**Background**
We run the cleaning of several passenger terminals. Our automation team will build an autonomous floor scrubber with a screen and a sensor mast. It scrubs and dries hard floors while passengers are about, and shows them information. We need 50 a year.

**Goals**
- Scrub and dry a track at least 400 mm wide in one pass, at 0.9 m/s or more.
- Leave no water behind in curves down to 500 mm radius, measured to the middle of the drive axle.
- Carry 32 litres of clean water and take the dirty water back.
- Work for 2 hours on a charge from our 24 V chargers.
- Carry our stock 12 V monitor, 476 x 293 mm with VESA 100 holes, its middle at least 950 mm above the floor.
- Navigate over people's heads, with a sensor at least 1,800 mm up.
- Let a cleaner change the brushes, take off the drying tool and wash out both tanks by hand, without tools. A dead robot must be easy to push away.

**Constraints**
- At most 1,200 mm long, 850 mm wide and 2,300 mm high, with everything fitted.
- At most 180 kg without water, for our service lifts.
- It crosses 1:12 ramps, and 13 mm thresholds with 1:2 bevels. It needn't scrub on them.
- People will lean on the mast. A push of 200 N at 1,600 mm, from any side, must neither bend it nor tip the robot.
- It must stop for people, and at stairs and platform edges. It will be assessed to IEC 63327.
- If the drying tool catches on a fixture, it must come free without damage.
- Indoor use, with water and floor detergent on everything near the ground.

## Design

**What the floor and the public ask**

I take 140 kg dry and 32 kg of water: 172 kg, or 1,687 N. A 1:12 ramp then needs 1,687 / 12 = 141 N. I estimate 650 N on the rear castors and 200 N on the front one, which leaves about 840 N on the tyres. At a dry friction of 0.6 they push with 500 N, and that is also the worst steady pull on a snagged squeegee. The mast must take 200 N at 1,600 mm.

**Getting 450 mm of brush into a short robot**

1. *Two 230 mm discs, side by side but skewed by 16 degrees.* Their axes lie 232 apart, which is 223 across the track, so they scrub 223 + 230 = 453 mm and overlap by 7. Unskewed, they would leave a strip of 2 mm. One 400 mm disc would do the job too, but the pair takes 294 mm of length. The single disc would add 106 and bring the robot to 1,194 of the 1,200 allowed. The pair also turns in opposite senses, so the reactions largely cancel.

2. *The deck hangs on a parallelogram.* Its links are 150 long and 80 apart. A single hinged arm of that length would tilt the discs by about 15 degrees over the 40 mm down to the floor. The actuator pulls at half the link, so the 18 kg deck needs 177 x 2 = 353 N of its 1,000. Its upper pin rides in slots, so the lowered deck floats: it follows 23 mm of bristle wear and a dip of 17. Each brush bears 88 N; at a friction of 0.5 and a mean radius of 100 mm that takes 4.4 N m of the motor's 8.

**Drying the curve**

3. *The squeegee swings 35 degrees each way about a post.* It is 730 mm wide. Fixed rigidly, its inner tip would run at a radius of 426 mm in a 500 mm turn, while the inner brush edge runs at 311: a wet strip of 115. At full swing the tip comes in to 275. Springs centre it, and a second parallelogram with slots lets it float. A V shape leads the water to the suction stub at its apex. Two star knobs in open slots hold it, so it can slip off when snagged.

**Keeping the tyres on the ground**

4. *Two driven wheels, two rear castors and a sprung front castor.* At the foot of a ramp the front castor rises 180 / 12 = 15 mm. A rigid one would lift the tyres by 11; the sprung one gives 20. Backing down a ramp, the castor turns round and uses all 20. Each rear castor is rated for 125 kg, so one can carry the tail alone.

5. *The gearmotor carries no wheel load.* With half the robot on one tyre, 844 N at 47 mm would bend a 14 mm gearbox shaft at 147 MPa, reversed at every turn. Instead, a hollow 303 stainless axle runs on two 6005 bearings. The outer one takes 844 x 28 / 12 = 1,970 N, against a static rating of about 6,500. The ramp needs 7 N m a wheel; the motor gives 20, and 45 at peak. At 100 rpm the 200 mm wheel runs at 1.05 m/s.

**Water above, battery ahead**

6. *Two HDPE tanks on a shelf.* A bladder in one shell would save nearly half the room, but nobody could wash it out. The dirty tank has an opening of 164 x 208 for an arm, under a dome that the vacuum holds down. It bears 0.1 bar, about 1,700 N on its largest side, so it gets 7 mm walls; the clean one has 5, and both have ribs. Whether the 7 mm resist creep and buckling under hours of vacuum has still to be worked out; if not, the ribs must be deeper. Clean water runs down by gravity, without a pump. The price is weight high up. The 13 kg battery lies low in the nose to offset it.

**A body for fifty a year**

7. *A welded S235 tube cage with laser-cut and bent skins.* A moulded shell would need tools as large as the body. The cage may stray by 3 mm, so slotted shims fill the gap at its screws.

8. *The mast passes through the display box.* Two collars, 322 apart, hold the 41.3 x 2 tube of 6061-T6. The push bends it by 200 x 372 = 74 N m above the upper collar: 32 MPa. At the box's foot, 144 N m over the 110 mm between the screw rows pulls two screws with about 650 N each.

**Stopping**

9. *A two-channel safety controller stands between sensors and drives.* At full speed I estimate a stop in 290 mm on a dry floor, within a scanner field of 500. Near obstacles the robot creeps at 0.2 m/s and stops in about 19, within the safety edge's 22 of travel. Down a wet ramp the tyres have only 250 - 141 = 109 N left to brake with, and braking from full speed alone takes 172 x 1.05² / 2 / 109 = 0.87 m. The control halves both speeds on the ramps in its map, which quarters that; wet stops are to be tested. Stair sensors look down ahead and behind.

**Bought parts and leads**

- Bought: gearmotors, actuators, castors, wheels, brushes, vacuum motor, battery, monitor, sensors, safety controller and motor drivers. The control board is our own.
- Leads to the rear panel run between cage and side panels. Those to the deck and the squeegee actuator hang in free loops. No lead crosses the battery's way out on the right.

**Making**

- Plate and sheet: laser-cut and bent, with wide holes where they meet the cage. Exposed edges are brushed round.
- Pins, castor and swing posts, axles, hubs and housings: turned. Link holes are reamed in line after bending, and ears after welding.
- Tanks: rotationally moulded, so walls are even and corners round; pipe stubs are welded in.
- Debris basket: printed upright, without supports. Dome: vacuum-formed, with draft.
- Trim: cut from ABS sheet, bent hot where it turns a corner.

**Assembly and service**

1. Weld, drill and coat the frame; set its rivet nuts.
2. Fit valve and vacuum motor. Build the deck on the bench and pin it in from below.
3. Slide the yoke onto its post; fit castors, springs and drive modules.
4. Strap in the tanks; fit electronics, then battery.
5. Fit rear panel, top plate, box and mast.
6. Hang mask, bumper, side panels, skirts and hatch. Each side panel comes off again with its skirt, the rest in place.
7. Fit squeegee and brushes; test for leaks and stops.

**Check against the brief**

- Track: met for width, 453 mm; drying is to be tested. Speed: met, 1.05 m/s.
- Curves: the blades cover the brushes at 500 mm; pick-up is to be tested. The robot won't scrub below 450, so it takes every other lane.
- Water: not shown. As drawn, the clean tank holds 32 litres only when filled into its neck, and moulded walls 1 mm too thick would take off about 0.6 litres. It must be made larger before its mould is ordered. Whether the dirty tank takes it all back before its float reports full is to be tested.
- Running time: not shown. 25.6 V x 60 Ah x 0.9 / 630 W = 2.2 hours, but the 630 W counts the brushes at 186, which is their shaft power alone (2 x 4.4 N m x 20.9 rad/s = 184 W). If motors and gearboxes lose 30%, the brushes draw 263 W and the charge lasts 1.95 hours. The 630 W is to be tested, and unless the draw proves low enough, the battery must be larger, within the mass that is left.
- Charging: to be tested. The 24 V socket has a pilot contact, and the lithium battery must suit the existing chargers.
- Screen: met, middle at 1,071 mm. Mast sensor: met, above 2,000 mm.
- Size: met, 1,088 x 730 x 2,050 mm.
- Mass: to be weighed. The pieces drawn add up to about 153 kg before the ballast, not the 140 that I took, and leads and hoses come on top. The sums that rest on the 140 have to be done again with the weighed mass.
- Ramps: met for torque and grip. With about 680 N left on them at the ramp's foot, wet tyres still give 204 N against 141.
- Thresholds: **missed** on wet floors, to be tested on dry ones. On the bevel the tyres need 840 / 2 = 420 N, and the rear castors 650 / 2 = 325 N. Dry tyres give 500; at a wet friction of 0.3 they give 250, which is too little. The control can't tell wet ones from dry, so it takes all at 0.5 m/s, where 172 x 0.5² / 2 = 21.5 J outweigh the 840 x 0.013 = 11 J that lift the tyres; the jolt is to be tested.
- Mast strength: the tube holds, at 32 MPa against a yield of about 240; the box's sheet and the rivet nuts under it are to be tested. Tipping: **missed**. The laden centre of mass lies 190 mm inside the line from tyre to rear castor, so 1,687 x 190 / 1,600 = 200 N tips it, with no margin; empty, it tips sooner. Wider castors would stand in the squeegee's sweep, so ballast must go low between the tyres and the front castor, no farther forward, within the 27 kg that the brief leaves, less the leads and hoses. Its mass has to be worked out for the empty robot, pushed from every side, also over the front castor with its spring pressed home, with a margin; it adds to the ramp's pull.
- Hand service: met for brushes and squeegee, which magnets and knobs hold. The tank lids lie loose, but reaching the clean tank's far end through its 126 mm mouth is to be tested.
- Pushing: to be tested. One knob releases both drive brakes, but a robot that dies while scrubbing drags its brushes, with about 177 x 0.5 = 88 N.
- Snagging: the release force is to be tested.
- Water and detergent: to be tested. Links, pins and deck are stainless, but the frame near the ground is mild steel and relies on its coat.
- People, stairs and IEC 63327: to be tested. The flanks have no safety edge and the squeegee trails the rear panel by 147 mm, so sonars watch there, and reversing and tight turns are held to 0.2 m/s.

I have still to put the ballast into the model below. Until it is in, I don't release the robot.

design.py (build123d, millimetres) builds the pieces and their assembly, and ends with product, the parts list, where each made piece names the folder of its shop programs. Its other words: bodies: what moves as one, the first standing still; joins: how the copies of a body hold; joints: a tree, each at 0 in the pose drawn; stops: copies that meet at the end of a range; loops: pins that close a linkage; couples: gears, screws, belts and cables; rolls: how it runs on the floor; springs: their two ends; cables: drawn only; order: each copy with the way it comes from, and how far; show: about six seconds of the product at work; along: threaded on before the wire is fixed; carries: the load of its use; yearly: how many are made in a year; spec: the ratings, loads, sizes and flows of such a product; drives: what moves each axis; tools: tool points with their payload; unit: two parts of one bought reducer or screw. Part 1 of 6:

FILE: design.py
"""Autonomous floor scrubber with a display box and a sensor mast. The nose faces -y, the robot's left is +x."""
import math

from build123d import *


UP, DOWN, LEFT, RIGHT, BACK, FRONT = (0, 0, 1), (0, 0, -1), (1, 0, 0), (-1, 0, 0), (0, 1, 0), (0, -1, 0)
SIDES = (1, -1)  # left, right
STANDING = (Align.CENTER, Align.CENTER, Align.MIN)
HANGING = (Align.CENTER, Align.CENTER, Align.MAX)

# Stock
SKIN, SHEET, THICK, STOUT, PLATE, SLAB = 1.21, 1.52, 1.9, 3.04, 4.76, 9.53
BEND_R = {SKIN: 1.6, SHEET: 1.6, THICK: 2, STOUT: 4, PLATE: 5}
SKIN_SETBACK = SKIN + BEND_R[SKIN]
TUBE, TUBE_WALL, TUBE_R = 19.05, 1.5, 2
SILL_W, SILL_H = 25.4, 38.1
CLEAR = {3: 3.4, 4: 4.5, 5: 5.5, 6: 6.6, 8: 9, 10: 11}
PITCH = {3: 0.5, 4: 0.7, 5: 0.8, 6: 1, 8: 1.25, 10: 1.5, 12: 1.75}
CLINCH_HOLE = {4: 5.4, 5: 6.4}
RIVET_NUT_HOLE, RIVET_NUT_HEAD = 7, 1
# The welded cage strays by 3. The holes for its rivet nuts are drilled after welding, from a jig on the base plate, and what is screwed to them has wide holes.
# The cage stands so far clear of the panels, and each screw there has a pack of shims that is set to the gap
CAGE_PLAY, CAGE_HOLE, CAGE_VENT, SHIM_D = 3, 6.5, 4, 16

# Body
HALF = 298  # to the outside of a side panel
REAR = 448
SHOULDER = 862
CORNER_Y = -354
CORNER_ANGLE, CHEEK_ANGLE = 30, 15
CREASE_X, NOSE_X = 158, 70
CREASE_Y = CORNER_Y - (HALF - CREASE_X) * math.tan(math.radians(CORNER_ANGLE))
NOSE_Y = CREASE_Y - (CREASE_X - NOSE_X) * math.tan(math.radians(CHEEK_ANGLE))
CREASE_R = 10
SEAM_Y = -300  # mask to side panel
SEAM_GAP, PANEL_GAP = 0.4, 1.5
PANEL_FRONT_Y = SEAM_Y + PANEL_GAP
HOOD_REAR_Y = -262
SHOULDER_X = 240  # inner edge of a side panel's top flange
PANEL_FOOT_X, PANEL_SCREW_X = 268, 281
PANEL_SCREW_YS = (-240, 120, 380)  # at the foot
SHOULDER_SCREW_YS = (140, 260, 380)  # under the hatch, so that a side panel comes off alone
STAY_Z, STAY_H = 780, 40  # the mask's stays, behind the side panels
SKIRT_X, SKIRT_REAR_Y, SKIRT_RETURN_X = 296, 418, 175
SKIRT_HEM = [(230, 100), (52, 120), (-324, 182)]  # y, z
SKIRT_REAR_Z = 105

# Yellow trim: x on the mask, and height
TRIM, BELT = 6, 10
BELT_Z, BELT_TOP = 232, 372
EDGING_H = 24
STRIPE_Z, STRIPE_TOP = 769, 817
BAND_INNER = [(77, 761), (101, 668), (40, 365), (185, 314)]
BAND_OUTER = [(176, 348), (89, 379), (147, 655), (125, 736)]
CHEEK_INNER = [(174, 710), (192, 643), (146, 401), (164, 392)]
WINDOW = [(192, 340), (178, 395), (228, 624), (262, 645), (284, 622), (284, BELT_TOP)]
BELT_TOE = (199, BELT_Z)
POST_STRIP = [(-339, BELT_TOP), (-339, 623), (SEAM_Y, 634)]  # y on the side, and height
PANE, PANE_LAP = 3, 6

# Bumper
BUMPER_Z, BUMPER_R, BUMPER_NOSE_Y, BUMPER_END_Y = 112, 440, -461, -325
BUMPER_ANGLE, BUMPER_CORNER_R = 39, 16
BUMPER_CENTRE_Y = BUMPER_NOSE_Y + BUMPER_R
SLOT_Z, SLOT_TOP, SLOT_ANGLE, SLOT_DIP, SLOT_DIP_ANGLE = 152, 188, 29, 12, 8
BUMPER_TOP_DEPTH, BUMPER_FLOOR_DEPTH = 90, 42
BUMPER_SCREW_R, BUMPER_SCREW_ANGLES = 372, (-33, -18, 18, 33)
SONAR_D, SONAR_Z, SONAR_ANGLES = 18, 168, (37, 33)  # a sender and a receiver at each corner
FRONT_DROP = (281, -336)  # in the tyres' tracks; they stop the robot from a creep
# A stair sensor behind each corner window meets the floor 525 ahead of the front castor and 705 ahead of its tyre; it trips at a drop of 90, or without an echo
STAIR_Z, STAIR_TILT, STAIR_REACH, STAIR_LUG_W, STAIR_L = 392, 45, 66, 30, 40
# One more on each sill looks back under the rear panel and over the squeegee, at any swing and lift, and meets the floor 240 behind the panel
REAR_STAIR_Y, REAR_STAIR_Z, REAR_STAIR_TILT = 410, 233, 40
SIDE_SONAR_X, SIDE_SONAR_Y = 284, 433  # aft of the skirts' ends, they watch where the tail swings out
SENSOR_LUG_W, SENSOR_LUG_REACH, SENSOR_LUG_RIM = 24, 25, 14
SCANNER_Y, SCANNER_PITCH = -424, 40
# The edge runs round both corners and leads the trim by 23 or more. Near obstacles the robot creeps at 0.2 m/s and stops in 19; at full speed and laden it stops in 290, within the scanner's field of 500.
EDGE_Z, EDGE_H, EDGE_DEPTH, EDGE_R = 189, 25, 32, 8
EDGE_LEAD_Z = 202

# Top plate and hatch
TOP_Z, TOP_HALF, TOP_FRONT_Y, TOP_REAR_Y, TOP_CLIP = 880, 268, -298, 402, 26
HATCH_Y, HATCH_GAP, HATCH_HINGE_X = 115, 2, 150
RIM_GAP = 2  # the hood and the side panels slide in under the top plate's rim

# Rear panel and door
DOOR_HALF, DOOR_Z, DOOR_TOP, DOOR_GAP = 190, 295, 760, 1.5
DOOR_HINGE_ZS = (370, 685)
LOCK_X, LOCK_Z, LOCK_GRIP, LOCK_PLAY = 165, 560, 16.2, 0.6
ISOLATOR_X, CHARGE_X, KEY_X, RESET_X, REAR_FITTING_Z = -205, -140, -80, 120, 805
ISOLATOR_D, ISOLATOR_FLAT, ISOLATOR_L = 40, 37, 30
HOSE_Z, HOSE_HOLE = 250, 50
RELEASE_X, RELEASE_Z = -150, 243
REAR_SONAR_X, REAR_SONAR_Z = 216, 300

# Display box and mast
BOX_HALF, BOX_FRONT_Y, BOX_REAR_Y, BOX_TOP = 254, -88, 84, 1232
BOX_WALL_Y = -22  # the wall's rear face
BOX_SCREW_YS = (-55, 55)
BACK_SCREW_X, BACK_SCREW_ZS = 241, (920, 1190)
BOX_CABLE = (95, 20)
BOX_FLOOR_TOP = TOP_Z + STOUT
MONITOR_W, MONITOR_H, MONITOR_D, MONITOR_Z, MONITOR_FRONT_Y = 476, 293, 40, 1071, -70
PICTURE_W, PICTURE_H, PICTURE_RISE = 432, 243, 6
VESA = 100  # VESA 100, M4
MONITOR_PLUG = (120, 1010)
MAST_D, MAST_WALL, MAST_Y, MAST_TOP = 41.275, 2, 5, 1972
MAST_HOLE, MAST_CABLE_HOLE = 42.5, 20  # a hard push lays the mast against the holes in the box's top and floor
COLLAR_W, COLLAR_H, COLLAR_PITCH, COLLAR_SLIT, COLLAR_ZS = 76.2, 19.05, 58, 2, (896, 1218)  # close to the box's floor and top, which take their load edgewise
HEAD_D, HEAD_Z, HEAD_DISC_Z, HEAD_TOP = 120, 1938, 1980, 2015
HEAD_NECK_D, HEAD_FLARE_D, HEAD_ROOM_D, HEAD_FLOOR, HEAD_PCD = 50, 70, 96, 6, 108
HEAD_SET_Z, HEAD_THREAD, COLLAR_THREAD = 1960, 12, 14
LIDAR_D, LIDAR_H, LIDAR_PITCH = 60, 32, 40
BEACON_X, BEACON_D, BEACON_H, BEACON_BASE_H = 155, 63, 48, 16
STOP_X = -66

# Frame
BASE_Z = 215
BASE_TOP = BASE_Z + PLATE
BASE_INSET = 5
CAGE_X = 250
SILL_TOP = BASE_TOP + SILL_H
RAIL_TOP = SHOULDER - SKIN - CAGE_PLAY - RIVET_NUT_HEAD
RAIL_Z = RAIL_TOP - TUBE / 2
FRONT_POST_Y = -280
AXLE_Y, AXLE_Z = -70, 100
CAGE_REAR_Y = REAR - SKIN - RIVET_NUT_HEAD
REAR_POST_Y = CAGE_REAR_Y - TUBE / 2
SILL_FRONT_Y = FRONT_POST_Y - SILL_W / 2
POST_NUT_ZS = (300, 515, 780)
CROSS_NUT_X = 200
SHELF_TOP, SHELF_FRONT_Y, SHELF_REAR_Y = 410, -60, 402  # the tanks pass under the top rails with 11 to spare
SHELF_RAIL_Z = SHELF_TOP - THICK - TUBE / 2
SHELF_CROSS_YS = (-50, 108, 390)
DECK_WINDOW = (170, -40, 215)  # half width, front, rear
WIDE_WINDOW = (226, 12)  # the window's half width and front behind the drive cheeks
YOKE_NOTCH_X, YOKE_NOTCH_Y = 226, 336
DRIVE_CABLE = (192, -110)  # on the left only: the battery leaves to the right
BUMPER_CABLE = (70, -320)
CABLE_HOLE = 40

# Wheels and castors
WHEEL_D, WHEEL_W, WHEEL_X = 200, 50, 263
TREAD_GROOVE_W, TREAD_GROOVE = 5, 3
WHEEL_PCD, WHEEL_PILOT, WHEEL_WEB = 62, 40, 8
CHEEK_X, CHEEK_W, CHEEK_Z, CHEEK_FLANGE, CHEEK_SLOT = 220, 140, 35, 28, 16
GUARD_Z, GUARD_TOP, GUARD_HALF, GUARD_REAR_Y, GUARD_SCREW_X, GUARD_SCREW_ZS = 30, 160, 210, -30, 200, (60, 140)
SWING_Y = 320  # the squeegee's swing
# Two rigid castors stand between the deck and the squeegee, and either can carry the tail alone. The laden centre of mass lies 190 inside the line from tyre to castor
CASTOR_X, CASTOR_Y, CASTOR_H = 108, 356, 86
LEG_W, LEG_DEPTH, LEG_TOP = 44, 36, 250
# The front castor is sprung: it presses with 200 N and gives 20 at 350 N, so the tyres keep the floor at the foot of a 1:12 ramp (15) and on a 13 mm threshold
SPRUNG_H, SPRUNG_RANGE = 130, (-4, 21)
FRONT_POST_Z, SWING_POST_Z = SPRUNG_H + SLAB, 110
JOURNAL_D, JOURNAL_TOP, POST_D, POST_SPIGOT, POST_THREAD, SEAT_SINK = 30, 200, 38, 20, 20, 22.6

# Drive module, measured outward from the gearbox's face
GEARBOX_X = 216
GEAR_PILOT, GEAR_PCD = 50, 70
HOUSING_PILOT, HOUSING_FLANGE_D, HOUSING_D, HOUSING_PCD, HOUSING_L = 92, 122, 58, 108, 46
HOUSING_SEAT = CHEEK_X - GEARBOX_X
HOUSING_FLANGE = 10
BEARING_BORE, BEARING_D, BEARING_W, BEARING_AT = 25, 47, 12, 13  # 6005
BEARINGS_END = BEARING_AT + 2 * BEARING_W
SEAL_SHAFT, SEAL_W = 32, 6
AXLE_START, AXLE_FLANGE_AT, AXLE_FLANGE_D, AXLE_FLANGE = 8, 48, 90, 8
WHEEL_SEAT = AXLE_FLANGE_AT + AXLE_FLANGE
DRIVE_SHAFT, DRIVE_SHAFT_L, KEY = 14, 36, 5
DRIVE_RATIO, BRUSH_RATIO = 30, 15
RELEASE_LEVER, RELEASE_TILT, RELEASE_PULL = 70, 10, 24  # one Bowden cable draws both brakes' levers together

# Lift linkages
PIN_D, BUSH_D, BUSH_L, BRACKET_HOLE = 10, 12, 6, 10.2
LINK_HALF, LINK_H, LINK_WEB_Z = 30.5, 26, 22
EAR_X = 32  # inner face of brackets, ears and yoke legs
DECK_LINK, DECK_LIFT, DECK_LEVER, DECK_WEB = 150, 80, 75, (110, 132)
DECK_PIVOT_Y, DECK_PIVOT_ZS = -12, (180, 260)
DECK_ANGLE = math.degrees(math.asin(DECK_LIFT / 2 / DECK_LINK))
DECK_Y = DECK_PIVOT_Y + DECK_LINK * math.cos(math.radians(DECK_ANGLE))
STROKE, ACTUATOR_SHUT, FLOAT_SLOT = 40, 145, 10.4
DECK_ROD = (DECK_PIVOT_Y + DECK_LEVER * math.cos(math.radians(DECK_ANGLE)), DECK_PIVOT_ZS[0] + STROKE / 2)
DECK_EYE = (DECK_ROD[0], DECK_ROD[1] + ACTUATOR_SHUT)
# The deck lands at half stroke. The actuator's upper pin then rides up its slots, and the deck's own 18 kg press the brushes:
# it follows 23 of bristle wear and a dip of 17 downward, and a rise of 20.
DECK_CLEAR, FLOAT_TRAVEL = 40, 30
DECK_LANDS = STROKE * DECK_CLEAR / DECK_LIFT
# The squeegee floats in the same way, on its own 4 kg and the suction: from the floor it rises 40 and sinks 24, and it rolls 2 degrees each way.
WIPER_LINK, WIPER_LIFT, WIPER_SINK, WIPER_DROOP, WIPER_WEB, WIPER_ROLL = 150, 40, 24, 14, (85, 103), 2
WIPER_STROKE = 25  # to its actuator's outer end switch
WIPER_LEVER = WIPER_LINK * WIPER_STROKE / (WIPER_LIFT + WIPER_SINK)
WIPER_UP, WIPER_DOWN = [travel * WIPER_LEVER / WIPER_LINK for travel in (WIPER_LIFT, WIPER_SINK)]  # of the stroke
WIPER_PIVOT_Y, WIPER_PIVOT_ZS = 352, (132, 173)
WIPER_ANGLE = math.degrees(math.asin(WIPER_DROOP / WIPER_LINK))
CARRIER_Y = WIPER_PIVOT_Y + WIPER_LINK * math.cos(math.radians(WIPER_ANGLE))
WIPER_ROD = (WIPER_PIVOT_Y + WIPER_LEVER * math.cos(math.radians(WIPER_ANGLE)), WIPER_PIVOT_ZS[1] - WIPER_DROOP * WIPER_LEVER / WIPER_LINK)
WIPER_EYE = (WIPER_ROD[0], WIPER_ROD[1] + ACTUATOR_SHUT + WIPER_UP)

# Brush deck, raised
BRUSH_D, BRISTLE_ROOT_D, BRISTLE_H, BRISTLE_WEAR, BRUSH_BACK = 230, 224, 35, 23, 18
BRUSH_PITCH, DECK_SKEW = 232, 16  # the left brush leads by 64, so the tracks overlap by 7 new and 3 worn
BRUSH_TOP = DECK_CLEAR + BRISTLE_H + BRUSH_BACK
HUB_D, HUB_DISC, HUB_BOSS_D, HUB_BOSS, HUB_PILOT_D, HUB_PILOT, HUB_PCD = 110, 10, 36, 15, 60, 16, 84
HUB_TIP_D, HUB_CONE_D, HUB_CONE = 44, 57, 5  # the cone finds a brush that is 8 off centre, and the taper behind it lets the brush peel off
BRUSH_SHAFT, STUD_D, STUD_TIP_D, STUD_SINK, MAGNET_D, MAGNET_H = 16, 12, 9, 16.5, 12, 4  # three magnets hold a brush with 70 N
DECK_Z = BRUSH_TOP + HUB_DISC + HUB_BOSS + 4
DECK_TOP = DECK_Z + PLATE
DECK_R, SHROUD_R, SHROUD_H, SHROUD_ANGLE = 125, 122, 30, 155
HEM_RISE = BRISTLE_WEAR + 1  # the splash skirts clear the floor until the bristles are spent
NOZZLE = (57, 52)  # inboard and ahead of its brush's axis

# Squeegee
WIPER_HALF, WIPER_TIP_Y, WIPER_TIP_W, FRONT_SWEEP = 362, 321, 12, 30
REAR_SWEEP, FRONT_R, REAR_R = 37, 200, 60  # a V with a round apex
WIPER_Z, WIPER_T = 26, 19.05
WIPER_TOP = WIPER_Z + WIPER_T
BLADE_T = 3
FRONT_SCREWS, REAR_SCREWS = (-360, -190, 0, 190, 360), (-370, -265, -160, -55, 55, 160, 265, 370)  # along each blade from its apex
KNOB_X, KNOB_Y, KNOB_SLOT, STUB = 66, 522, 8.4, (0, 566)  # the stub draws at the rear blade's apex
ROLL_Z, SADDLE_HALF, SADDLE_TOP, LUG_W, LUG_RIM = 68, 27, 88, 28, 12
ROLLER_X, ROLLER_Y, ROLLER_D, ROLLER_W = 160, 520, 50, 16
BLADE_PRESS, ROLLER_SET, ARM_T, ARM_W, ARM_TOP = 3, 5, 6.35, 24, 57  # the rollers land when the blades lie over by 3; their slots take up wear
# At full swing the blades cover the brushes' track in turns of 400 radius and more. The robot scrubs in none under 450, and so takes every other lane;
# 500 before a tighter turn it shuts the valve and raises the deck.
SWING, SWING_HUB_D, SWING_BUSH_D, LEAD_IN = 35, 44, 34, 0.5
YOKE_Z, YOKE_WEB_TOP, TAIL_HALF, TAIL_L = 116, 194, 20, 66
ANCHOR_Y, TAIL_ANCHOR_X, BASE_ANCHOR_X, ANCHOR_D, SPRING_Z = 265, 10, 150, 7, 178
SWING_STOP_D, SWING_STOP_H, SWING_STOP_REACH, SWING_STOP_SPIGOT = 20, 20, 45, 12  # they carry the squeegee's break-away load
SPRING_D, SPRING_WIRE = 14, 1.6

# Tanks and plumbing
MAT = 4
TANK_Z = SHELF_TOP + MAT
TANK_HALF, TANK_Y, TANK_L, TANK_H = 238, 171, 456, 366
TANK_WS = {1: 250, -1: 226}  # dirty on the left, clean on the right: 32 litres each
TANK_XS = {s: s * (TANK_HALF - TANK_WS[s] / 2) for s in SIDES}
TANK_WALLS = {1: 7, -1: 5}  # the dirty tank bears 0.1 bar of vacuum
TANK_DRAFT, TANK_CORNER_R, TANK_EDGE_R = 1, 30, 12
TANK_RIB_YS, TANK_RIB_W, TANK_RIB_DEPTH = (-48, 48), 40, 8
TANK_TOP = TANK_Z + TANK_H
NECK_YS, NECK_H, NECK_D, MOUTH_D, MOUTH_LEAD = {1: 259, -1: 296}, 13, 156, 126, 0.8
OPENING_W, OPENING_L, OPENING_R, OPENING_RIM = 164, 208, 24, 18  # an arm reaches the dirty tank's floor
FLOAT_Y, FLOAT_HOLE, FULL_STEM = 114, 26, 45
PIPE_D, PIPE_WALL, STANDPIPE_L, INLET_L, SPIGOT, PORT_PLAY = 38.1, 3, 411, 387, 33, 14
SUCTION, VACUUM, VACUUM_PCD = (144, 312), (163, 210), 170
HORN_OFFSET, HORN_DROP, HORN_L, HORN_D, ELBOW_R, EXHAUST_HOLE = 52, 36, 80, 38, 25, 36
DRAIN, DRAIN_D = (205, 30), 25.4
OUTLET, OUTLET_D = (TANK_XS[-1], 345), 15.875
STRAP_YS, STRAP_W = (-15, 64), 25
VALVE_X, VALVE_Y, VALVE_PITCH = -44, 240, 24
HOLDER_X, HOLDER_Y, HOLDER_Z = 218, 421, 795  # the drain hose's mouth hangs 37 above the tanks' tops

# Battery and electronics
BATTERY_L, BATTERY_W, BATTERY_H, BATTERY_Y = 330, 172, 215, -175
TRAY_H, TRAY_PLAY, CLAMP_SCREW_X, CLAMP_W = 30, 1.5, 186, 40
PAD_T, PAD_GAP, PAD_X = 4, 2.8, 146  # foam under the clamp, squeezed 30 %
BULKHEAD_BACK_Y = AXLE_Y - TUBE / 2 - RIVET_NUT_HEAD
BULKHEAD_Y = BULKHEAD_BACK_Y - THICK
BATTERY_LIFT = 45  # on its way out the battery clears the sill by 8, its clamp by 7, and both pass under the bulkhead
BULKHEAD_Z, BULKHEAD_TOP, BULKHEAD_HALF = 492, 800, 262
BOARD_X, BOARD_Z, BOARD_W, BOARD_H, BOARD_T, BOARD_EDGE, BOARD_STANDOFF = 30, 722, 160, 100, 1.6, 5, 12
CAMERA_SEAT, CAMERA_Z, CAMERA_PITCH, CAMERA_TOE = (254, -339), 520, 45, 10  # toed in, the two fields meet 200 ahead of the nose


def at(x, y, z, way=UP, side=None):
    """A place whose own z points along way, and its x along side."""
    return Location(Plane((x, y, z), x_dir=side, z_dir=way))


def polar(r, degrees, x=0, y=0):
    return x + r * math.cos(math.radians(degrees)), y + r * math.sin(math.radians(degrees))


def ring_of(count, pcd, start=0):
    return [polar(pcd / 2, start + 360 * k / count) for k in range(count)]


def grid(across, along, x=0, y=0):
    return [(x + i * across / 2, y + j * along / 2) for i in SIDES for j in SIDES]


def on_bumper(r, degrees):
    """A point in plan, r from the centre of the bumper's arc and so many degrees left of the nose."""
    return polar(r, degrees - 90, 0, BUMPER_CENTRE_Y)


def holes(d, spots, way=UP, depth=24):
    """Holes in the part being built, each centred on its spot."""
    with Locations(*[at(*(*spot, 0)[:3], way) for spot in spots]):
        Cylinder(d / 2, depth, mode=Mode.SUBTRACT)


def tapped(d, spots, way, depth):
    """Blind tapped holes in the part being built, from each spot along way; the core runs three pitches on."""
    with Locations(*[at(*spot, way) for spot in spots]):
        Cylinder(d / 2, 2 * depth, mode=Mode.SUBTRACT)
        Cylinder(round(d - PITCH[d], 1) / 2, depth + 3 * PITCH[d], align=STANDING, mode=Mode.SUBTRACT)


def rod(d, z0, z1, x=0, y=0, mode=Mode.ADD):
    """An upright round in the part being built."""
    with Locations((x, y, (z0 + z1) / 2)):
        Cylinder(d / 2, abs(z1 - z0), mode=mode)


def block(w, d, z0, z1, x=0, y=0, r=0, mode=Mode.ADD):
    """An upright block in the part being built, with corners of radius r."""
    corners = [(x - w / 2, y - d / 2), (x + w / 2, y - d / 2), (x + w / 2, y + d / 2), (x - w / 2, y + d / 2)]
    extrude(Pos(0, 0, z0) * outline(corners, r), z1 - z0, UP, mode=mode)


def outline(corners, r=0):
    """A flat face through these corners, all rounded by r."""
    face = Face(Wire.make_polygon([(*c, 0) for c in corners]))
    return face.fillet_2d(r, face.vertices()) if r else face


def two_flats(d, flats):
    """A round face with a flat at its top and its bottom."""
    return Face(Wire.make_circle(d / 2)) & outline([(-d, -flats / 2), (d, -flats / 2), (d, flats / 2), (-d, flats / 2)])


def turned(profile):
    """A section (radius, z), ready to revolve about z."""
    return Plane.XZ * outline(profile)


def stretches(corners, radii):
    """The flats and bends of a line with rounded corners: start, heading, length and turn of each."""
    heads = [math.atan2(b[1] - a[1], b[0] - a[0]) for a, b in zip(corners, corners[1:])]
    turns = [(b - a + math.pi) % math.tau - math.pi for a, b in zip(heads, heads[1:])]
    radii = [r[turn > 0] if isinstance(r, tuple) else r for r, turn in zip(radii, turns)]
    backs = [0, *(r * math.tan(abs(turn) / 2) for r, turn in zip(radii, turns)), 0]
    line = []
    for k, head in enumerate(heads):
        way = Vector(math.cos(head), math.sin(head))
        line.append((Vector(corners[k]) + way * backs[k], head, math.dist(corners[k], corners[k + 1]) - backs[k] - backs[k + 1], 0))
        if k < len(turns):
            line.append((Vector(corners[k + 1]) - way * backs[k + 1], head, radii[k] * abs(turns[k]), turns[k]))
    return [stretch for stretch in line if stretch[2] > 1e-6]


def spot_on(stretch, s, out=0):
    """The point s along a stretch, and out to its right."""
    start, head, length, turn = stretch
    now = head + turn * s / length
    run = Vector(math.sin(now) - math.sin(head), math.cos(head) - math.cos(now)) * (length / turn) if turn else Vector(math.cos(head), math.sin(head)) * s
    return start + run + Vector(math.sin(now), -math.cos(now)) * out


def edges_of(line, out):
    spots = [[spot_on(stretch, stretch[2] * f, out) for f in (0, 0.5, 1)] for stretch in line]
    return [Edge.make_three_point_arc(*p) if stretch[3] else Edge.make_line(p[0], p[2]) for stretch, p in zip(line, spots)]


def inside_of(line, out):
    """The face that a line, moved out to its right, closes with its chord."""
    edges = edges_of(line, out)
    return Face(Wire([*edges, Edge.make_line(edges[-1] @ 1, edges[0] @ 0)]))


def folded(corners, t):
    """The section of a bent sheet: the metal lies to the left of the line through the corners."""
    line = stretches(corners, [(BEND_R[t], BEND_R[t] + t)] * len(corners))
    a, b = edges_of(line, 0), edges_of(line, -t)
    return Face(Wire([*a, Edge.make_line(a[-1] @ 1, b[-1] @ 1), *b[::-1], Edge.make_line(b[0] @ 0, a[0] @ 0)]))


def flange(a, b, out, up, t, height):
    """An edge flange on the part being built: a to b is its outer corner, out leads off the sheet, up along the flange."""
    section = folded([(-t - BEND_R[t], 0), (0, 0), (0, height)], t)
    run = Vector(b) - Vector(a)
    extrude(Plane(a, x_dir=out, z_dir=Vector(out).cross(Vector(up))) * section, run.length, run.normalized())


def tray(corners, flanged, z, up, t, height):
    """A sheet whose outer face lies at z, inside these corners (anticlockwise), with a flange on the flanged edges."""
    ways = [(Vector(b) - Vector(a)).normalized() for a, b in zip(corners, corners[1:] + corners[:1])]
    outs = [Vector(way.Y, -way.X) for way in ways]
    backs = [(t + BEND_R[t]) * bent for bent in flanged]
    inner = []
    for k, corner in enumerate(corners):
        m, n, p, q = outs[k - 1], outs[k], backs[k - 1], backs[k]
        inner.append(Vector(corner) - Vector(p * n.Y - q * m.Y, q * m.X - p * n.X) / m.cross(n).Z)
    extrude(Pos(0, 0, z) * outline([(p.X, p.Y) for p in inner]), t, up)
    for k, bent in enumerate(flanged):
        if bent:
            shift = outs[k] * backs[k] + Vector(0, 0, z)
            flange(inner[k] + shift + ways[k] * t, inner[(k + 1) % len(inner)] + shift - ways[k] * t, outs[k], up, t, height)


def wrapped(pattern, line, near, far):
    """A pattern (length along the line, height) bent to follow a line in plan, from near to far on its right."""
    solids, u = [], 0
    for stretch in line:
        start, head, length, turn = stretch
        corners = sorted({round(v.X - u, 6) for v in pattern.vertices() if turn and 1e-3 < v.X - u < length - 1e-3})
        stations = [0, *corners, length]
        for a, b in zip(stations, stations[1:]):
            share = pattern & outline([(u + a, 0), (u + b, 0), (u + b, BOX_TOP), (u + a, BOX_TOP)])
            for face in share.faces() if share else []:
                solids.append(wrapped_face(face, stretch, u, a, b, near, far))
        u += length
    return solids[0].fuse(*solids[1:], tol=1e-4).clean()


def wrapped_face(face, stretch, u, a, b, near, far):
    start, head, length, turn = stretch
    out = Vector(math.sin(head), -math.cos(head))
    if not turn:
        plane = Plane(spot_on(stretch, -u, near), x_dir=(math.cos(head), math.sin(head), 0), z_dir=out)
        return Solid.extrude(plane * face, out * (far - near))

    def across(s, z0, z1, more=0):
        p, q = spot_on(stretch, s, near - more), spot_on(stretch, s, far + more)
        return Wire.make_polygon([(p.X, p.Y, z0), (q.X, q.Y, z0), (q.X, q.Y, z1), (p.X, p.Y, z1)])

    ends = [[v.Y for v in face.vertices() if abs(v.X - u - s) < 1e-3] for s in (a, b)]
    (low_a, high_a), (low_b, high_b) = [(min(zs), max(zs)) for zs in ends]
    axis = Axis(start - out * (length / turn), (0, 0, math.copysign(1, turn)))
    sector = Solid.revolve(Face(across(a, min(low_a, low_b), max(high_a, high_b))), math.degrees(abs(turn)) * (b - a) / length, axis)
    if abs(low_a - low_b) + abs(high_a - high_b) < 1e-4:
        return sector
    return (sector & Solid.make_loft([across(a, low_a, high_a, 3), across(b, low_b, high_b, 3)], ruled=True)).solid()


# ---------------------------------------------------------------- Outer panels

SKIN_LINE = stretches([(0, NOSE_Y), (NOSE_X, NOSE_Y), (CREASE_X, CREASE_Y), (HALF, CORNER_Y), (HALF, REAR)], [CREASE_R] * 3)
SKIN_RUN = [sum(stretch[2] for stretch in SKIN_LINE[:k]) for k in range(len(SKIN_LINE) + 1)]
CORNER_START, CORNER_END = SKIN_RUN[5:7]
CORNER_FACET = Plane(spot_on(SKIN_LINE[4], -SKIN_RUN[4]), x_dir=(*polar(1, CORNER_ANGLE), 0), z_dir=(*polar(1, CORNER_ANGLE - 90), 0))
BUMPER_APEX_Y = BUMPER_CENTRE_Y - BUMPER_R / math.cos(math.radians(BUMPER_ANGLE))
BUMPER_CORNER_Y = BUMPER_APEX_Y + SKIRT_X * math.tan(math.radians(BUMPER_ANGLE))
BUMPER_LINE = stretches([(-SKIRT_X, BUMPER_END_Y), (-SKIRT_X, BUMPER_CORNER_Y), (0, BUMPER_APEX_Y), (SKIRT_X, BUMPER_CORNER_Y), (SKIRT_X, BUMPER_END_Y)], [BUMPER_CORNER_R, BUMPER_R, BUMPER_CORNER_R])
BUMPER_SCREWS = [on_bumper(BUMPER_SCREW_R, a) for a in BUMPER_SCREW_ANGLES]
SONAR_BEARINGS = [s * a for a in SONAR_ANGLES for s in SIDES]
FRONT_DROPS = [(s * FRONT_DROP[0], FRONT_DROP[1]) for s in SIDES]
BOX_SCREWS = [(s * CROSS_NUT_X, y) for y in BOX_SCREW_YS for s in SIDES]
BOX_SPACER_D, BOX_SPACER_L = 14, TOP_Z - THICK - SHOULDER + SKIN
STAY_X = CAGE_X + TUBE / 2 + RIVET_NUT_HEAD + CAGE_PLAY + THICK
HINGE_PITCH = 30
HATCH_SCREWS = [[(s * HATCH_HINGE_X + i * HINGE_PITCH / 2, HATCH_Y + leaf * HINGE_PITCH / 2) for s in SIDES for i in SIDES] for leaf in (-1, 1)]
DOOR_HINGE_X = -DOOR_HALF + DOOR_GAP / 2
DOOR_SCREWS = [[(DOOR_HINGE_X + leaf * HINGE_PITCH / 2, REAR, z + i * HINGE_PITCH / 2) for z in DOOR_HINGE_ZS for i in SIDES] for leaf in (-1, 1)]


def on_front(points):
    """Points (x, z) of the mask, as lengths along it from the nose."""
    flats = [max(k for k in (0, 2, 4) if SKIN_LINE[k][0].X <= x) for x, _ in points]
    return [(SKIN_RUN[k] + (x - SKIN_LINE[k][0].X) / math.cos(SKIN_LINE[k][1]), z) for k, (x, z) in zip(flats, points)]


def on_side(points):
    """Points (y, z) of the side, as lengths along the skin from the nose."""
    return [(CORNER_END + y - SKIN_LINE[6][0].Y, z) for y, z in points]


def nose_plan(inset, rear_y):
    """The corners of the nose in plan, inset from the mask's outside, from its right rear round to its left rear."""
    half = []
    for (x, y), a, b in (((NOSE_X, NOSE_Y), 0, CHEEK_ANGLE), ((CREASE_X, CREASE_Y), CHEEK_ANGLE, CORNER_ANGLE), ((HALF, CORNER_Y), CORNER_ANGLE, 90)):
        half.append(polar(inset / math.cos(math.radians(b - a) / 2), (a + b) / 2 + 90, x, y))
    half.append((HALF - inset, rear_y))
    return [(-x, y) for x, y in half[::-1]] + half


def make_mask():
    under_hood = SHOULDER - SKIN * math.sqrt(2) - 0.1 - CORNER_Y
    brow = [(u, under_hood + spot_on(stretch, 0, -SKIN).Y) for u, stretch in zip(SKIN_RUN, SKIN_LINE[:6])]
    brow += [(CORNER_END, brow[-1][1]), (CORNER_END + 6, SHOULDER - SKIN)]
    pattern = outline([(0, BASE_Z), *on_side([(SEAM_Y - SEAM_GAP, BASE_Z), (SEAM_Y - SEAM_GAP, SHOULDER - SKIN)]), *brow[::-1]])
    with BuildPart() as mask:
        add(wrapped(pattern, SKIN_LINE, -SKIN, 0))
        extrude(CORNER_FACET * outline(on_front(WINDOW), 2), 2 * SKIN, both=True, mode=Mode.SUBTRACT)
        mirror(about=Plane.YZ)
    return mask.part


def make_hood():
    back = (SKIN + BEND_R[SKIN]) * math.tan(math.radians(45 / 2))
    slope = Plane((0, CORNER_Y, SHOULDER), x_dir=LEFT, z_dir=(0, -1, 1))
    plan = nose_plan(SKIN + 0.1, 0)
    nose = [(x, (y - CORNER_Y) * math.sqrt(2) - SKIN) for x, y in plan[2:-2]]
    root = HALF - 5
    half = [(root, CORNER_Y + 3), (HALF - SKIN, CORNER_Y + 7), (HALF - SKIN, SEAM_Y - SEAM_GAP), (SHOULDER_X - 2, SEAM_Y - SEAM_GAP), (SHOULDER_X - 2, HOOD_REAR_Y)]
    with BuildPart() as hood:
        extrude(Plane.YZ * folded([(CORNER_Y + 3, SHOULDER), (CORNER_Y, SHOULDER), polar(back + 2, 225, CORNER_Y, SHOULDER)], SKIN), root, both=True)
        extrude(slope * outline([(-root, -back - 2), *nose, (root, -back - 2)]), SKIN, -slope.z_dir)
        extrude(Pos(0, 0, SHOULDER) * outline(half + [(-x, y) for x, y in half[::-1]]), SKIN, DOWN)
    return hood.part


def make_mask_stay():
    x, inner, y = HALF - SKIN, STAY_X, SEAM_Y - 5
    with BuildPart() as stay:
        extrude(folded([(x, y - 30), (x, y), (inner, y), (inner, FRONT_POST_Y + 12)], THICK), STAY_H / 2, both=True)
        holes(CAGE_HOLE, [(inner, FRONT_POST_Y, 0)], LEFT)
    return stay.part


def make_mask_rib():
    with BuildPart() as rib:
        with BuildSketch():
            add(outline(nose_plan(SKIN, BUMPER_END_Y + 7), CREASE_R - SKIN + 0.2))
            with Locations((0, BUMPER_CENTRE_Y)):
                Circle(BUMPER_R - BUMPER_TOP_DEPTH, mode=Mode.SUBTRACT)
        extrude(amount=PLATE)
        holes(5, BUMPER_SCREWS)
    return rib.part


def make_sensor_window():
    with BuildPart() as pane:
        with BuildSketch():
            add(outline(on_front(WINDOW)))
            offset(amount=PANE_LAP)
        extrude(amount=PANE / 2, both=True)
    return pane.part


def make_left_frame():
    def level(z):
        return [(CORNER_START, z), *on_side([(SEAM_Y, z)])]

    corners = [*level(SHOULDER)[::-1], *on_front(BAND_INNER + WINDOW), *on_side(POST_STRIP), *level(STRIPE_Z)[::-1], *on_front(CHEEK_INNER + BAND_OUTER), *level(STRIPE_TOP)]
    with BuildPart() as frame:
        add(wrapped(outline(corners), SKIN_LINE, 0, TRIM))
    return frame.part


def make_right_frame():
    with BuildPart() as frame:
        add(mirror(make_left_frame(), Plane.YZ, mode=Mode.PRIVATE))
    return frame.part


def make_left_belt():
    nose = [(u + SEAM_GAP, z - SEAM_GAP) for u, z in on_front([WINDOW[-1], WINDOW[0], BAND_INNER[-1]])]
    corners = [*nose, *on_front([BELT_TOE]), *on_side([(REAR, BELT_Z), (REAR, BELT_TOP - SEAM_GAP)])]
    with BuildPart() as belt:
        add(wrapped(outline(corners), SKIN_LINE, 0, BELT))
    return belt.part


def make_right_belt():
    with BuildPart() as belt:
        add(mirror(make_left_belt(), Plane.YZ, mode=Mode.PRIVATE))
    return belt.part


def make_edging():
    with BuildPart() as edging:
        with BuildSketch():
            RectangleRounded(REAR - PANEL_FRONT_Y, EDGING_H, 1)
        extrude(amount=TRIM)
    return edging.part


def make_left_panel():
    end = REAR - SKIN - CAGE_PLAY
    section = folded([(PANEL_FOOT_X, BASE_TOP), (HALF, BASE_TOP), (HALF, SHOULDER), (SHOULDER_X, SHOULDER)], SKIN)
    with BuildPart() as panel:
        extrude(Plane.XZ.offset(-PANEL_FRONT_Y) * section, end - SKIN_SETBACK - PANEL_FRONT_Y, BACK)
        flange((HALF, end, BASE_TOP + 4), (HALF, end, SHOULDER - 4), BACK, RIGHT, SKIN, 22)
        holes(CAGE_HOLE, [(CAGE_X, y, SHOULDER) for y in SHOULDER_SCREW_YS])
        holes(CLINCH_HOLE[5], [(PANEL_SCREW_X, y, BASE_TOP) for y in PANEL_SCREW_YS])
    return panel.part


def make_right_panel():
    with BuildPart() as panel:
        add(mirror(make_left_panel(), Plane.YZ, mode=Mode.PRIVATE))
    return panel.part


def make_left_skirt():
    top, end = BASE_Z - SKIN_SETBACK, SKIRT_REAR_Y - SKIN_SETBACK
    with BuildPart() as skirt:
        extrude(Plane.YZ.offset(SKIRT_X) * outline([(end, top), (end, SKIRT_REAR_Z), *SKIRT_HEM, (SKIRT_HEM[-1][0], top)]), SKIN, RIGHT)
        flange((SKIRT_X, SKIRT_HEM[-1][0], BASE_Z), (SKIRT_X, end - SKIN, BASE_Z), UP, RIGHT, SKIN, SKIRT_X - PANEL_FOOT_X)
        flange((SKIRT_X, SKIRT_REAR_Y, SKIRT_REAR_Z), (SKIRT_X, SKIRT_REAR_Y, top - SKIN), BACK, RIGHT, SKIN, SKIRT_X - SKIRT_RETURN_X)
        holes(CLEAR[5], [(PANEL_SCREW_X, y, BASE_Z) for y in PANEL_SCREW_YS])
    return skirt.part


def make_right_skirt():
    with BuildPart() as skirt:
        add(mirror(make_left_skirt(), Plane.YZ, mode=Mode.PRIVATE))
    return skirt.part


def make_bumper_face():
    length = sum(stretch[2] for stretch in BUMPER_LINE)
    slot = [(-SLOT_ANGLE, SLOT_Z), (-SLOT_DIP_ANGLE, SLOT_Z), (-SLOT_DIP_ANGLE / 2, SLOT_Z - SLOT_DIP)]
    slot += [(-a, z) for a, z in slot[::-1]] + [(SLOT_ANGLE, SLOT_TOP), (-SLOT_ANGLE, SLOT_TOP)]
    pattern = outline([(0, BUMPER_Z), (length, BUMPER_Z), (length, BASE_Z), (0, BASE_Z)]) - outline([(length / 2 + BUMPER_R * math.radians(a), z) for a, z in slot])
    with BuildPart() as face:
        add(wrapped(pattern, BUMPER_LINE, -THICK, 0))
        for a in SONAR_BEARINGS:
            holes(SONAR_D + 0.4, [(*on_bumper(BUMPER_R, a), SONAR_Z)], (*polar(1, a - 90), 0))
        holes(8, [(0, BUMPER_NOSE_Y, EDGE_LEAD_Z)], BACK)  # the safety edge's lead
    return face.part


def make_bumper_top():
    with BuildPart() as top:
        with BuildSketch():
            add(inside_of(BUMPER_LINE, -THICK))
            with Locations((0, BUMPER_CENTRE_Y)):
                Circle(BUMPER_R - BUMPER_TOP_DEPTH, mode=Mode.SUBTRACT)
        extrude(amount=STOUT)
        holes(CLEAR[5], BUMPER_SCREWS)
    return top.part


def make_bumper_floor():
    with BuildPart() as floor:
        with BuildSketch():
            add(inside_of(BUMPER_LINE, -THICK))
            with Locations((0, BUMPER_CENTRE_Y)):
                Circle(BUMPER_R - BUMPER_FLOOR_DEPTH, mode=Mode.SUBTRACT)
            with Locations((0, SCANNER_Y + 8)):
                RectangleRounded(72, 56, 8)  # the scanner's seat
        extrude(amount=STOUT)
        holes(CLEAR[4], [(s * SCANNER_PITCH / 2, SCANNER_Y) for s in SIDES])
        holes(12, FRONT_DROPS)
    return floor.part


def make_top_plate():
    x, y, end = TOP_HALF, TOP_FRONT_Y, HATCH_Y - HATCH_GAP / 2
    corners = [(-x, end), (-x, y + TOP_CLIP), (TOP_CLIP - x, y), (x - TOP_CLIP, y), (x, y + TOP_CLIP), (x, end)]
    with BuildPart() as plate:
        tray(corners, [1, 1, 1, 1, 1, 0], 0, DOWN, THICK, TOP_Z - SHOULDER - RIM_GAP)
        holes(CAGE_HOLE, BOX_SCREWS)
        holes(CLINCH_HOLE[5], HATCH_SCREWS[0])
        holes(46, [BOX_CABLE])
        holes(MAST_CABLE_HOLE, [(0, MAST_Y)])
    return plate.part


def make_box_spacer():
    return sleeve(CLEAR[5], BOX_SPACER_D, BOX_SPACER_L)


def make_hatch():
    x, y, start = TOP_HALF, TOP_REAR_Y, HATCH_Y + HATCH_GAP / 2
    corners = [(x, start), (x, y - TOP_CLIP), (x - TOP_CLIP, y), (TOP_CLIP - x, y), (-x, y - TOP_CLIP), (-x, start)]
    with BuildPart() as hatch:
        tray(corners, [1, 1, 1, 1, 1, 0], 0, DOWN, THICK, TOP_Z - SHOULDER)
        holes(CLINCH_HOLE[5], HATCH_SCREWS[1])
        with BuildSketch():
            with Locations((0, y - 34)):
                SlotOverall(80, 24)  # finger slot
        extrude(amount=-THICK, mode=Mode.SUBTRACT)
    return hatch.part


def make_rear_panel():
    with BuildPart() as panel:
        with BuildSketch(Plane.XZ.offset(-REAR)):
            with Locations((0, BASE_Z)):
                Rectangle(2 * HALF - 6, SHOULDER - SKIN_SETBACK - BASE_Z, align=(Align.CENTER, Align.MIN))
            with Locations((0, (DOOR_Z + DOOR_TOP) / 2)):
                RectangleRounded(2 * DOOR_HALF, DOOR_TOP - DOOR_Z, 10, mode=Mode.SUBTRACT)
            add(Pos(ISOLATOR_X, REAR_FITTING_Z) * two_flats(ISOLATOR_D + 0.4, ISOLATOR_FLAT + 0.4), mode=Mode.SUBTRACT)
        extrude(amount=SKIN)
        flange((2 - SHOULDER_X, REAR, SHOULDER), (SHOULDER_X - 2, REAR, SHOULDER), UP, FRONT, SKIN, REAR - TOP_REAR_Y + 8)
        holes(CAGE_HOLE, [(s * CAGE_X, REAR, z) for s in SIDES for z in POST_NUT_ZS], BACK)
        holes(CAGE_HOLE, [(s * CROSS_NUT_X, REAR_POST_Y, SHOULDER) for s in SIDES])
        holes(CLEAR[6], DOOR_SCREWS[0], BACK)  # the hinges' screws pass through to the frame's lugs
        holes(22.3, [(x, REAR, REAR_FITTING_Z) for x in (KEY_X, CHARGE_X)], BACK)
        holes(16.2, [(RESET_X, REAR, REAR_FITTING_Z), (RELEASE_X, REAR, RELEASE_Z)], BACK)
        block(3.2, 2 * SKIN, REAR_FITTING_Z, REAR_FITTING_Z + 13, KEY_X, REAR, mode=Mode.SUBTRACT)  # the key switch's lug
        holes(SONAR_D + 0.4, [(s * REAR_SONAR_X, REAR, REAR_SONAR_Z) for s in SIDES], BACK)
        holes(HOSE_HOLE, [(SUCTION[0], REAR, HOSE_Z)], BACK)
    return panel.part


def make_door():
    with BuildPart() as door:
        with BuildSketch(Plane.XZ.offset(-REAR)):
            with Locations((0, (DOOR_Z + DOOR_TOP) / 2)):
                RectangleRounded(2 * (DOOR_HALF - DOOR_GAP), DOOR_TOP - DOOR_Z - 2 * DOOR_GAP, 10 - DOOR_GAP)
            with Locations((0, DOOR_Z + 70)):
                with GridLocations(70, 16, 3, 4):
                    SlotOverall(56, 6, mode=Mode.SUBTRACT)  # for the vacuum motor's cooling air
            add(Pos(LOCK_X, LOCK_Z) * two_flats(19.2, 16.2), mode=Mode.SUBTRACT)
        extrude(amount=STOUT)
        holes(CLINCH_HOLE[5], DOOR_SCREWS[1], BACK)
    return door.part


def make_door_keeper():  # the door shuts on its step and the lock's cam passes behind its edge
    tip, step, end, back = DOOR_HALF - 9, DOOR_HALF + 1, DOOR_HALF + 22, REAR - LOCK_GRIP + LOCK_PLAY
    with BuildPart() as keeper:
        extrude(outline([(tip, back), (end, back), (end, REAR - SKIN), (step, REAR - SKIN), (step, REAR - STOUT), (tip, REAR - STOUT)]), STOUT / 2, both=True)
    return keeper.part


# ---------------------------------------------------------------- Display box and mast

COLLAR_DEPTH = MAST_Y - BOX_WALL_Y
COLLAR_SCREWS = [(s * COLLAR_PITCH / 2, z) for z in COLLAR_ZS for s in SIDES]
HEAD_PROFILE = [(HEAD_NECK_D / 2 - 1, HEAD_Z), (HEAD_NECK_D / 2, HEAD_Z + 1), (HEAD_NECK_D / 2, HEAD_Z + 26), (HEAD_FLARE_D / 2, HEAD_DISC_Z),
                (HEAD_D / 2 - 2, HEAD_DISC_Z), (HEAD_D / 2, HEAD_DISC_Z + 2), (HEAD_D / 2, HEAD_TOP)]
COLLAR_BORE, HEAD_SOCKET_D, HEAD_WAY_D = 41.6, 41.8, 32  # room for the tube's tolerance and its coat
HEAD_ROOM = [(HEAD_ROOM_D / 2, HEAD_TOP), (HEAD_ROOM_D / 2, HEAD_DISC_Z + HEAD_FLOOR), (HEAD_WAY_D / 2, HEAD_DISC_Z + HEAD_FLOOR), (HEAD_WAY_D / 2, MAST_TOP),
             (HEAD_SOCKET_D / 2, MAST_TOP), (HEAD_SOCKET_D / 2, HEAD_Z + 0.8), (HEAD_SOCKET_D / 2 + 0.8, HEAD_Z)]

def make_box_shell():
    section = folded([(BOX_HALF, TOP_Z), (BOX_HALF, BOX_TOP), (-BOX_HALF, BOX_TOP), (-BOX_HALF, TOP_Z)], SKIN)
    with BuildPart() as shell:
        extrude(Plane.XZ.offset(-BOX_FRONT_Y) * section, BOX_REAR_Y - SKIN_SETBACK - BOX_FRONT_Y, BACK)
        block(2 * BOX_HALF - 52, SKIN_SETBACK, BOX_TOP - SKIN, BOX_TOP, y=BOX_REAR_Y - SKIN_SETBACK / 2)
        for s in SIDES:
            flange((s * BOX_HALF, BOX_REAR_Y, TOP_Z + 3), (s * BOX_HALF, BOX_REAR_Y, BOX_TOP - 4), BACK, (-s, 0, 0), SKIN, 24)
        holes(CLINCH_HOLE[5], [(s * BACK_SCREW_X, BOX_REAR_Y, z) for s in SIDES for z in BACK_SCREW_ZS], BACK)
        holes(MAST_HOLE, [(0, MAST_Y, BOX_TOP)])
        holes(16.2, [(x, MAST_Y, BOX_TOP) for x in (STOP_X, BEACON_X, -BEACON_X)])
    return shell.part


def make_box_floor():
    with BuildPart() as floor:
        block(2 * (BOX_HALF - SKIN), BOX_REAR_Y - SKIN_SETBACK - BOX_FRONT_Y, 0, STOUT, y=(BOX_REAR_Y - SKIN_SETBACK + BOX_FRONT_Y) / 2, r=1)
        holes(CAGE_HOLE, BOX_SCREWS)
        holes(35, [BOX_CABLE])
        holes(MAST_HOLE, [(0, MAST_Y)])
    return floor.part


def make_box_wall():  # welded in with its collars on a mandrel through the mast's holes
    low, high = BOX_FLOOR_TOP, BOX_TOP - SKIN
    with BuildPart() as wall:
        with BuildSketch():
            with Locations((0, (low + high) / 2)):
                RectangleRounded(2 * (BOX_HALF - SKIN), high - low, 2)
            with Locations(*[(s * 158, MONITOR_Z) for s in SIDES]):
                RectangleRounded(136, 250, 12, mode=Mode.SUBTRACT)  # for the monitor's plug and its warm air
        extrude(amount=SHEET)
        holes(CLEAR[4], grid(VESA, VESA, 0, MONITOR_Z))
        holes(CLEAR[6], COLLAR_SCREWS)
    return wall.part


def make_box_back():
    with BuildPart() as back:
        with BuildSketch():
            with Locations((0, (TOP_Z + 1 + BOX_TOP) / 2)):
                RectangleRounded(2 * BOX_HALF, BOX_TOP - TOP_Z - 1, 3)
            with Locations((0, BOX_TOP - 60)):
                with GridLocations(70, 14, 5, 3):
                    SlotOverall(56, 5, mode=Mode.SUBTRACT)  # vents for the monitor
        extrude(amount=SKIN)
        holes(CLEAR[5], [(s * BACK_SCREW_X, z) for s in SIDES for z in BACK_SCREW_ZS])
    return back.part


def make_mast():
    with BuildPart() as mast:
        with BuildSketch():
            Circle(MAST_D / 2)
            Circle(MAST_D / 2 - MAST_WALL, mode=Mode.SUBTRACT)
        extrude(amount=MAST_TOP - TOP_Z)
    return mast.part


def make_mast_collar():
    x, z = COLLAR_PITCH / 2, COLLAR_H / 2
    with BuildPart() as collar:
        block(COLLAR_W, 2 * COLLAR_DEPTH, 0, COLLAR_H)
        holes(COLLAR_BORE, [(0, 0)], depth=3 * COLLAR_H)
        chamfer(collar.edges().filter_by(GeomType.CIRCLE).group_by(Axis.Z)[-1], 0.8)
        block(COLLAR_W / 2, COLLAR_SLIT, 0, COLLAR_H, x=COLLAR_W / 2, mode=Mode.SUBTRACT)
        holes(CLEAR[6], [(x, COLLAR_DEPTH, z)], BACK, 2 * COLLAR_DEPTH)
        holes(6, [(x, -COLLAR_DEPTH, z)], BACK, 2 * COLLAR_DEPTH)
        tapped(6, [(-x, -COLLAR_DEPTH, z)], BACK, COLLAR_THREAD)
    return collar.part


def make_mast_head():
    with BuildPart() as head:
        revolve(turned([(r, z - HEAD_Z) for r, z in HEAD_PROFILE + HEAD_ROOM]))
        tapped(4, [(x, y, HEAD_TOP - HEAD_Z) for x, y in ring_of(4, HEAD_PCD, 45)], DOWN, HEAD_THREAD)
        for way in (BACK, LEFT):
            holes(5, [tuple(Vector(way) * HEAD_NECK_D / 2 + Vector(0, 0, HEAD_SET_Z - HEAD_Z))], way, 16)
    return head.part


def make_head_cover():
    with BuildPart() as cover:
        rod(HEAD_D, 0, STOUT)
        holes(CLEAR[4], ring_of(4, HEAD_PCD, 45))
        holes(CLEAR[4], ring_of(2, LIDAR_PITCH))
        holes(20, [(0, 0)])
    return cover.part


# ---------------------------------------------------------------- Welded frame

SILL_L = CAGE_REAR_Y - SILL_FRONT_Y
POST_L = RAIL_TOP - TUBE - SILL_TOP
TOP_RAIL_L = CAGE_REAR_Y - FRONT_POST_Y + TUBE / 2
TOP_RAIL_Y = CAGE_REAR_Y - TOP_RAIL_L / 2
SHELF_RAIL_L = REAR_POST_Y - AXLE_Y - TUBE
CROSS_RAIL_L, CROSS_SILL_L = 2 * CAGE_X - TUBE, 2 * CAGE_X - SILL_W
SWING_STOP_X, SWING_STOP_Y = polar(SWING_STOP_REACH, SWING - 90, *polar(TAIL_HALF + SWING_STOP_D / 2, SWING, 0, SWING_Y))
SWING_STOP_PROFILE = [(SWING_STOP_SPIGOT / 2 - LEAD_IN, 4), (SWING_STOP_SPIGOT / 2, 4 - LEAD_IN), (SWING_STOP_SPIGOT / 2, 0), (SWING_STOP_D / 2, 0), (SWING_STOP_D / 2, -SWING_STOP_H)]
CABLE_HOLES = [DRIVE_CABLE] + [(s * BUMPER_CABLE[0], BUMPER_CABLE[1]) for s in SIDES]
CLAMP_SCREWS = [(s * CLAMP_SCREW_X, BATTERY_Y + i * CLAMP_W / 4) for s in SIDES for i in SIDES]
VACUUM_LUGS = [(VACUUM[0] + x, VACUUM[1] + y) for x, y in ring_of(3, VACUUM_PCD, 180)]
EXHAUST = (VACUUM[0] - HORN_L - ELBOW_R, VACUUM[1] + HORN_OFFSET)
PORTS = [(SUCTION, PIPE_D), (VACUUM, PIPE_D), (DRAIN, DRAIN_D), (OUTLET, OUTLET_D)]
JOURNAL_R = (JOURNAL_D - 0.2) / 2  # the play outlasts the welding of the yoke's hub
CASTOR_SEAT, CASTOR_BOLTS = (72, 82), grid(51.5, 61.5)
CORNER_WAY, CAMERA_WAY = tuple(CORNER_FACET.z_dir), (*polar(1, -90 - CAMERA_TOE), 0)
LEG_Y = SWING_Y + SILL_W / 2
STAIR_WAY = (0, *polar(1, 180 + STAIR_TILT))
STAIR_SEAT = Vector(0, *polar(STAIR_REACH, 90 + STAIR_TILT)) + Vector(STAIR_WAY) * THICK


def square_tube(w, h, length):
    """A box section along z, centred, in the part being built."""
    block(w, h, -length / 2, length / 2, r=TUBE_R)
    block(w - 2 * TUBE_WALL, h - 2 * TUBE_WALL, -length / 2, length / 2, r=TUBE_R - TUBE_WALL, mode=Mode.SUBTRACT)


def make_sill():
    with BuildPart() as sill:
        square_tube(SILL_W, SILL_H, SILL_L)
    return sill.part


def make_cross_sill():
    with BuildPart() as sill:
        square_tube(SILL_W, SILL_H, CROSS_SILL_L)
        holes(CAGE_VENT, [(SILL_W / 2, 0, 0)], LEFT, 6)
    return sill.part


def cage_tube(length, nuts=()):
    """A cage tube with a vent in its -y wall, and rivet nut holes in its +y wall."""
    with BuildPart() as tube:
        square_tube(TUBE, TUBE, length)
        holes(CAGE_VENT, [(0, -TUBE / 2, 0)], BACK, 6)
        for z in nuts:
            holes(RIVET_NUT_HOLE, [(0, TUBE / 2, z)], BACK, 6)
    return tube.part


def make_front_post():
    return cage_tube(POST_L, [STAY_Z - SILL_TOP - POST_L / 2])


def make_post():
    return cage_tube(POST_L, [z - SILL_TOP - POST_L / 2 for z in POST_NUT_ZS])


def make_top_rail():
    return cage_tube(TOP_RAIL_L, [TOP_RAIL_Y - y for y in SHOULDER_SCREW_YS])


def make_top_cross_rail():
    return cage_tube(CROSS_RAIL_L, [s * CROSS_NUT_X for s in SIDES])
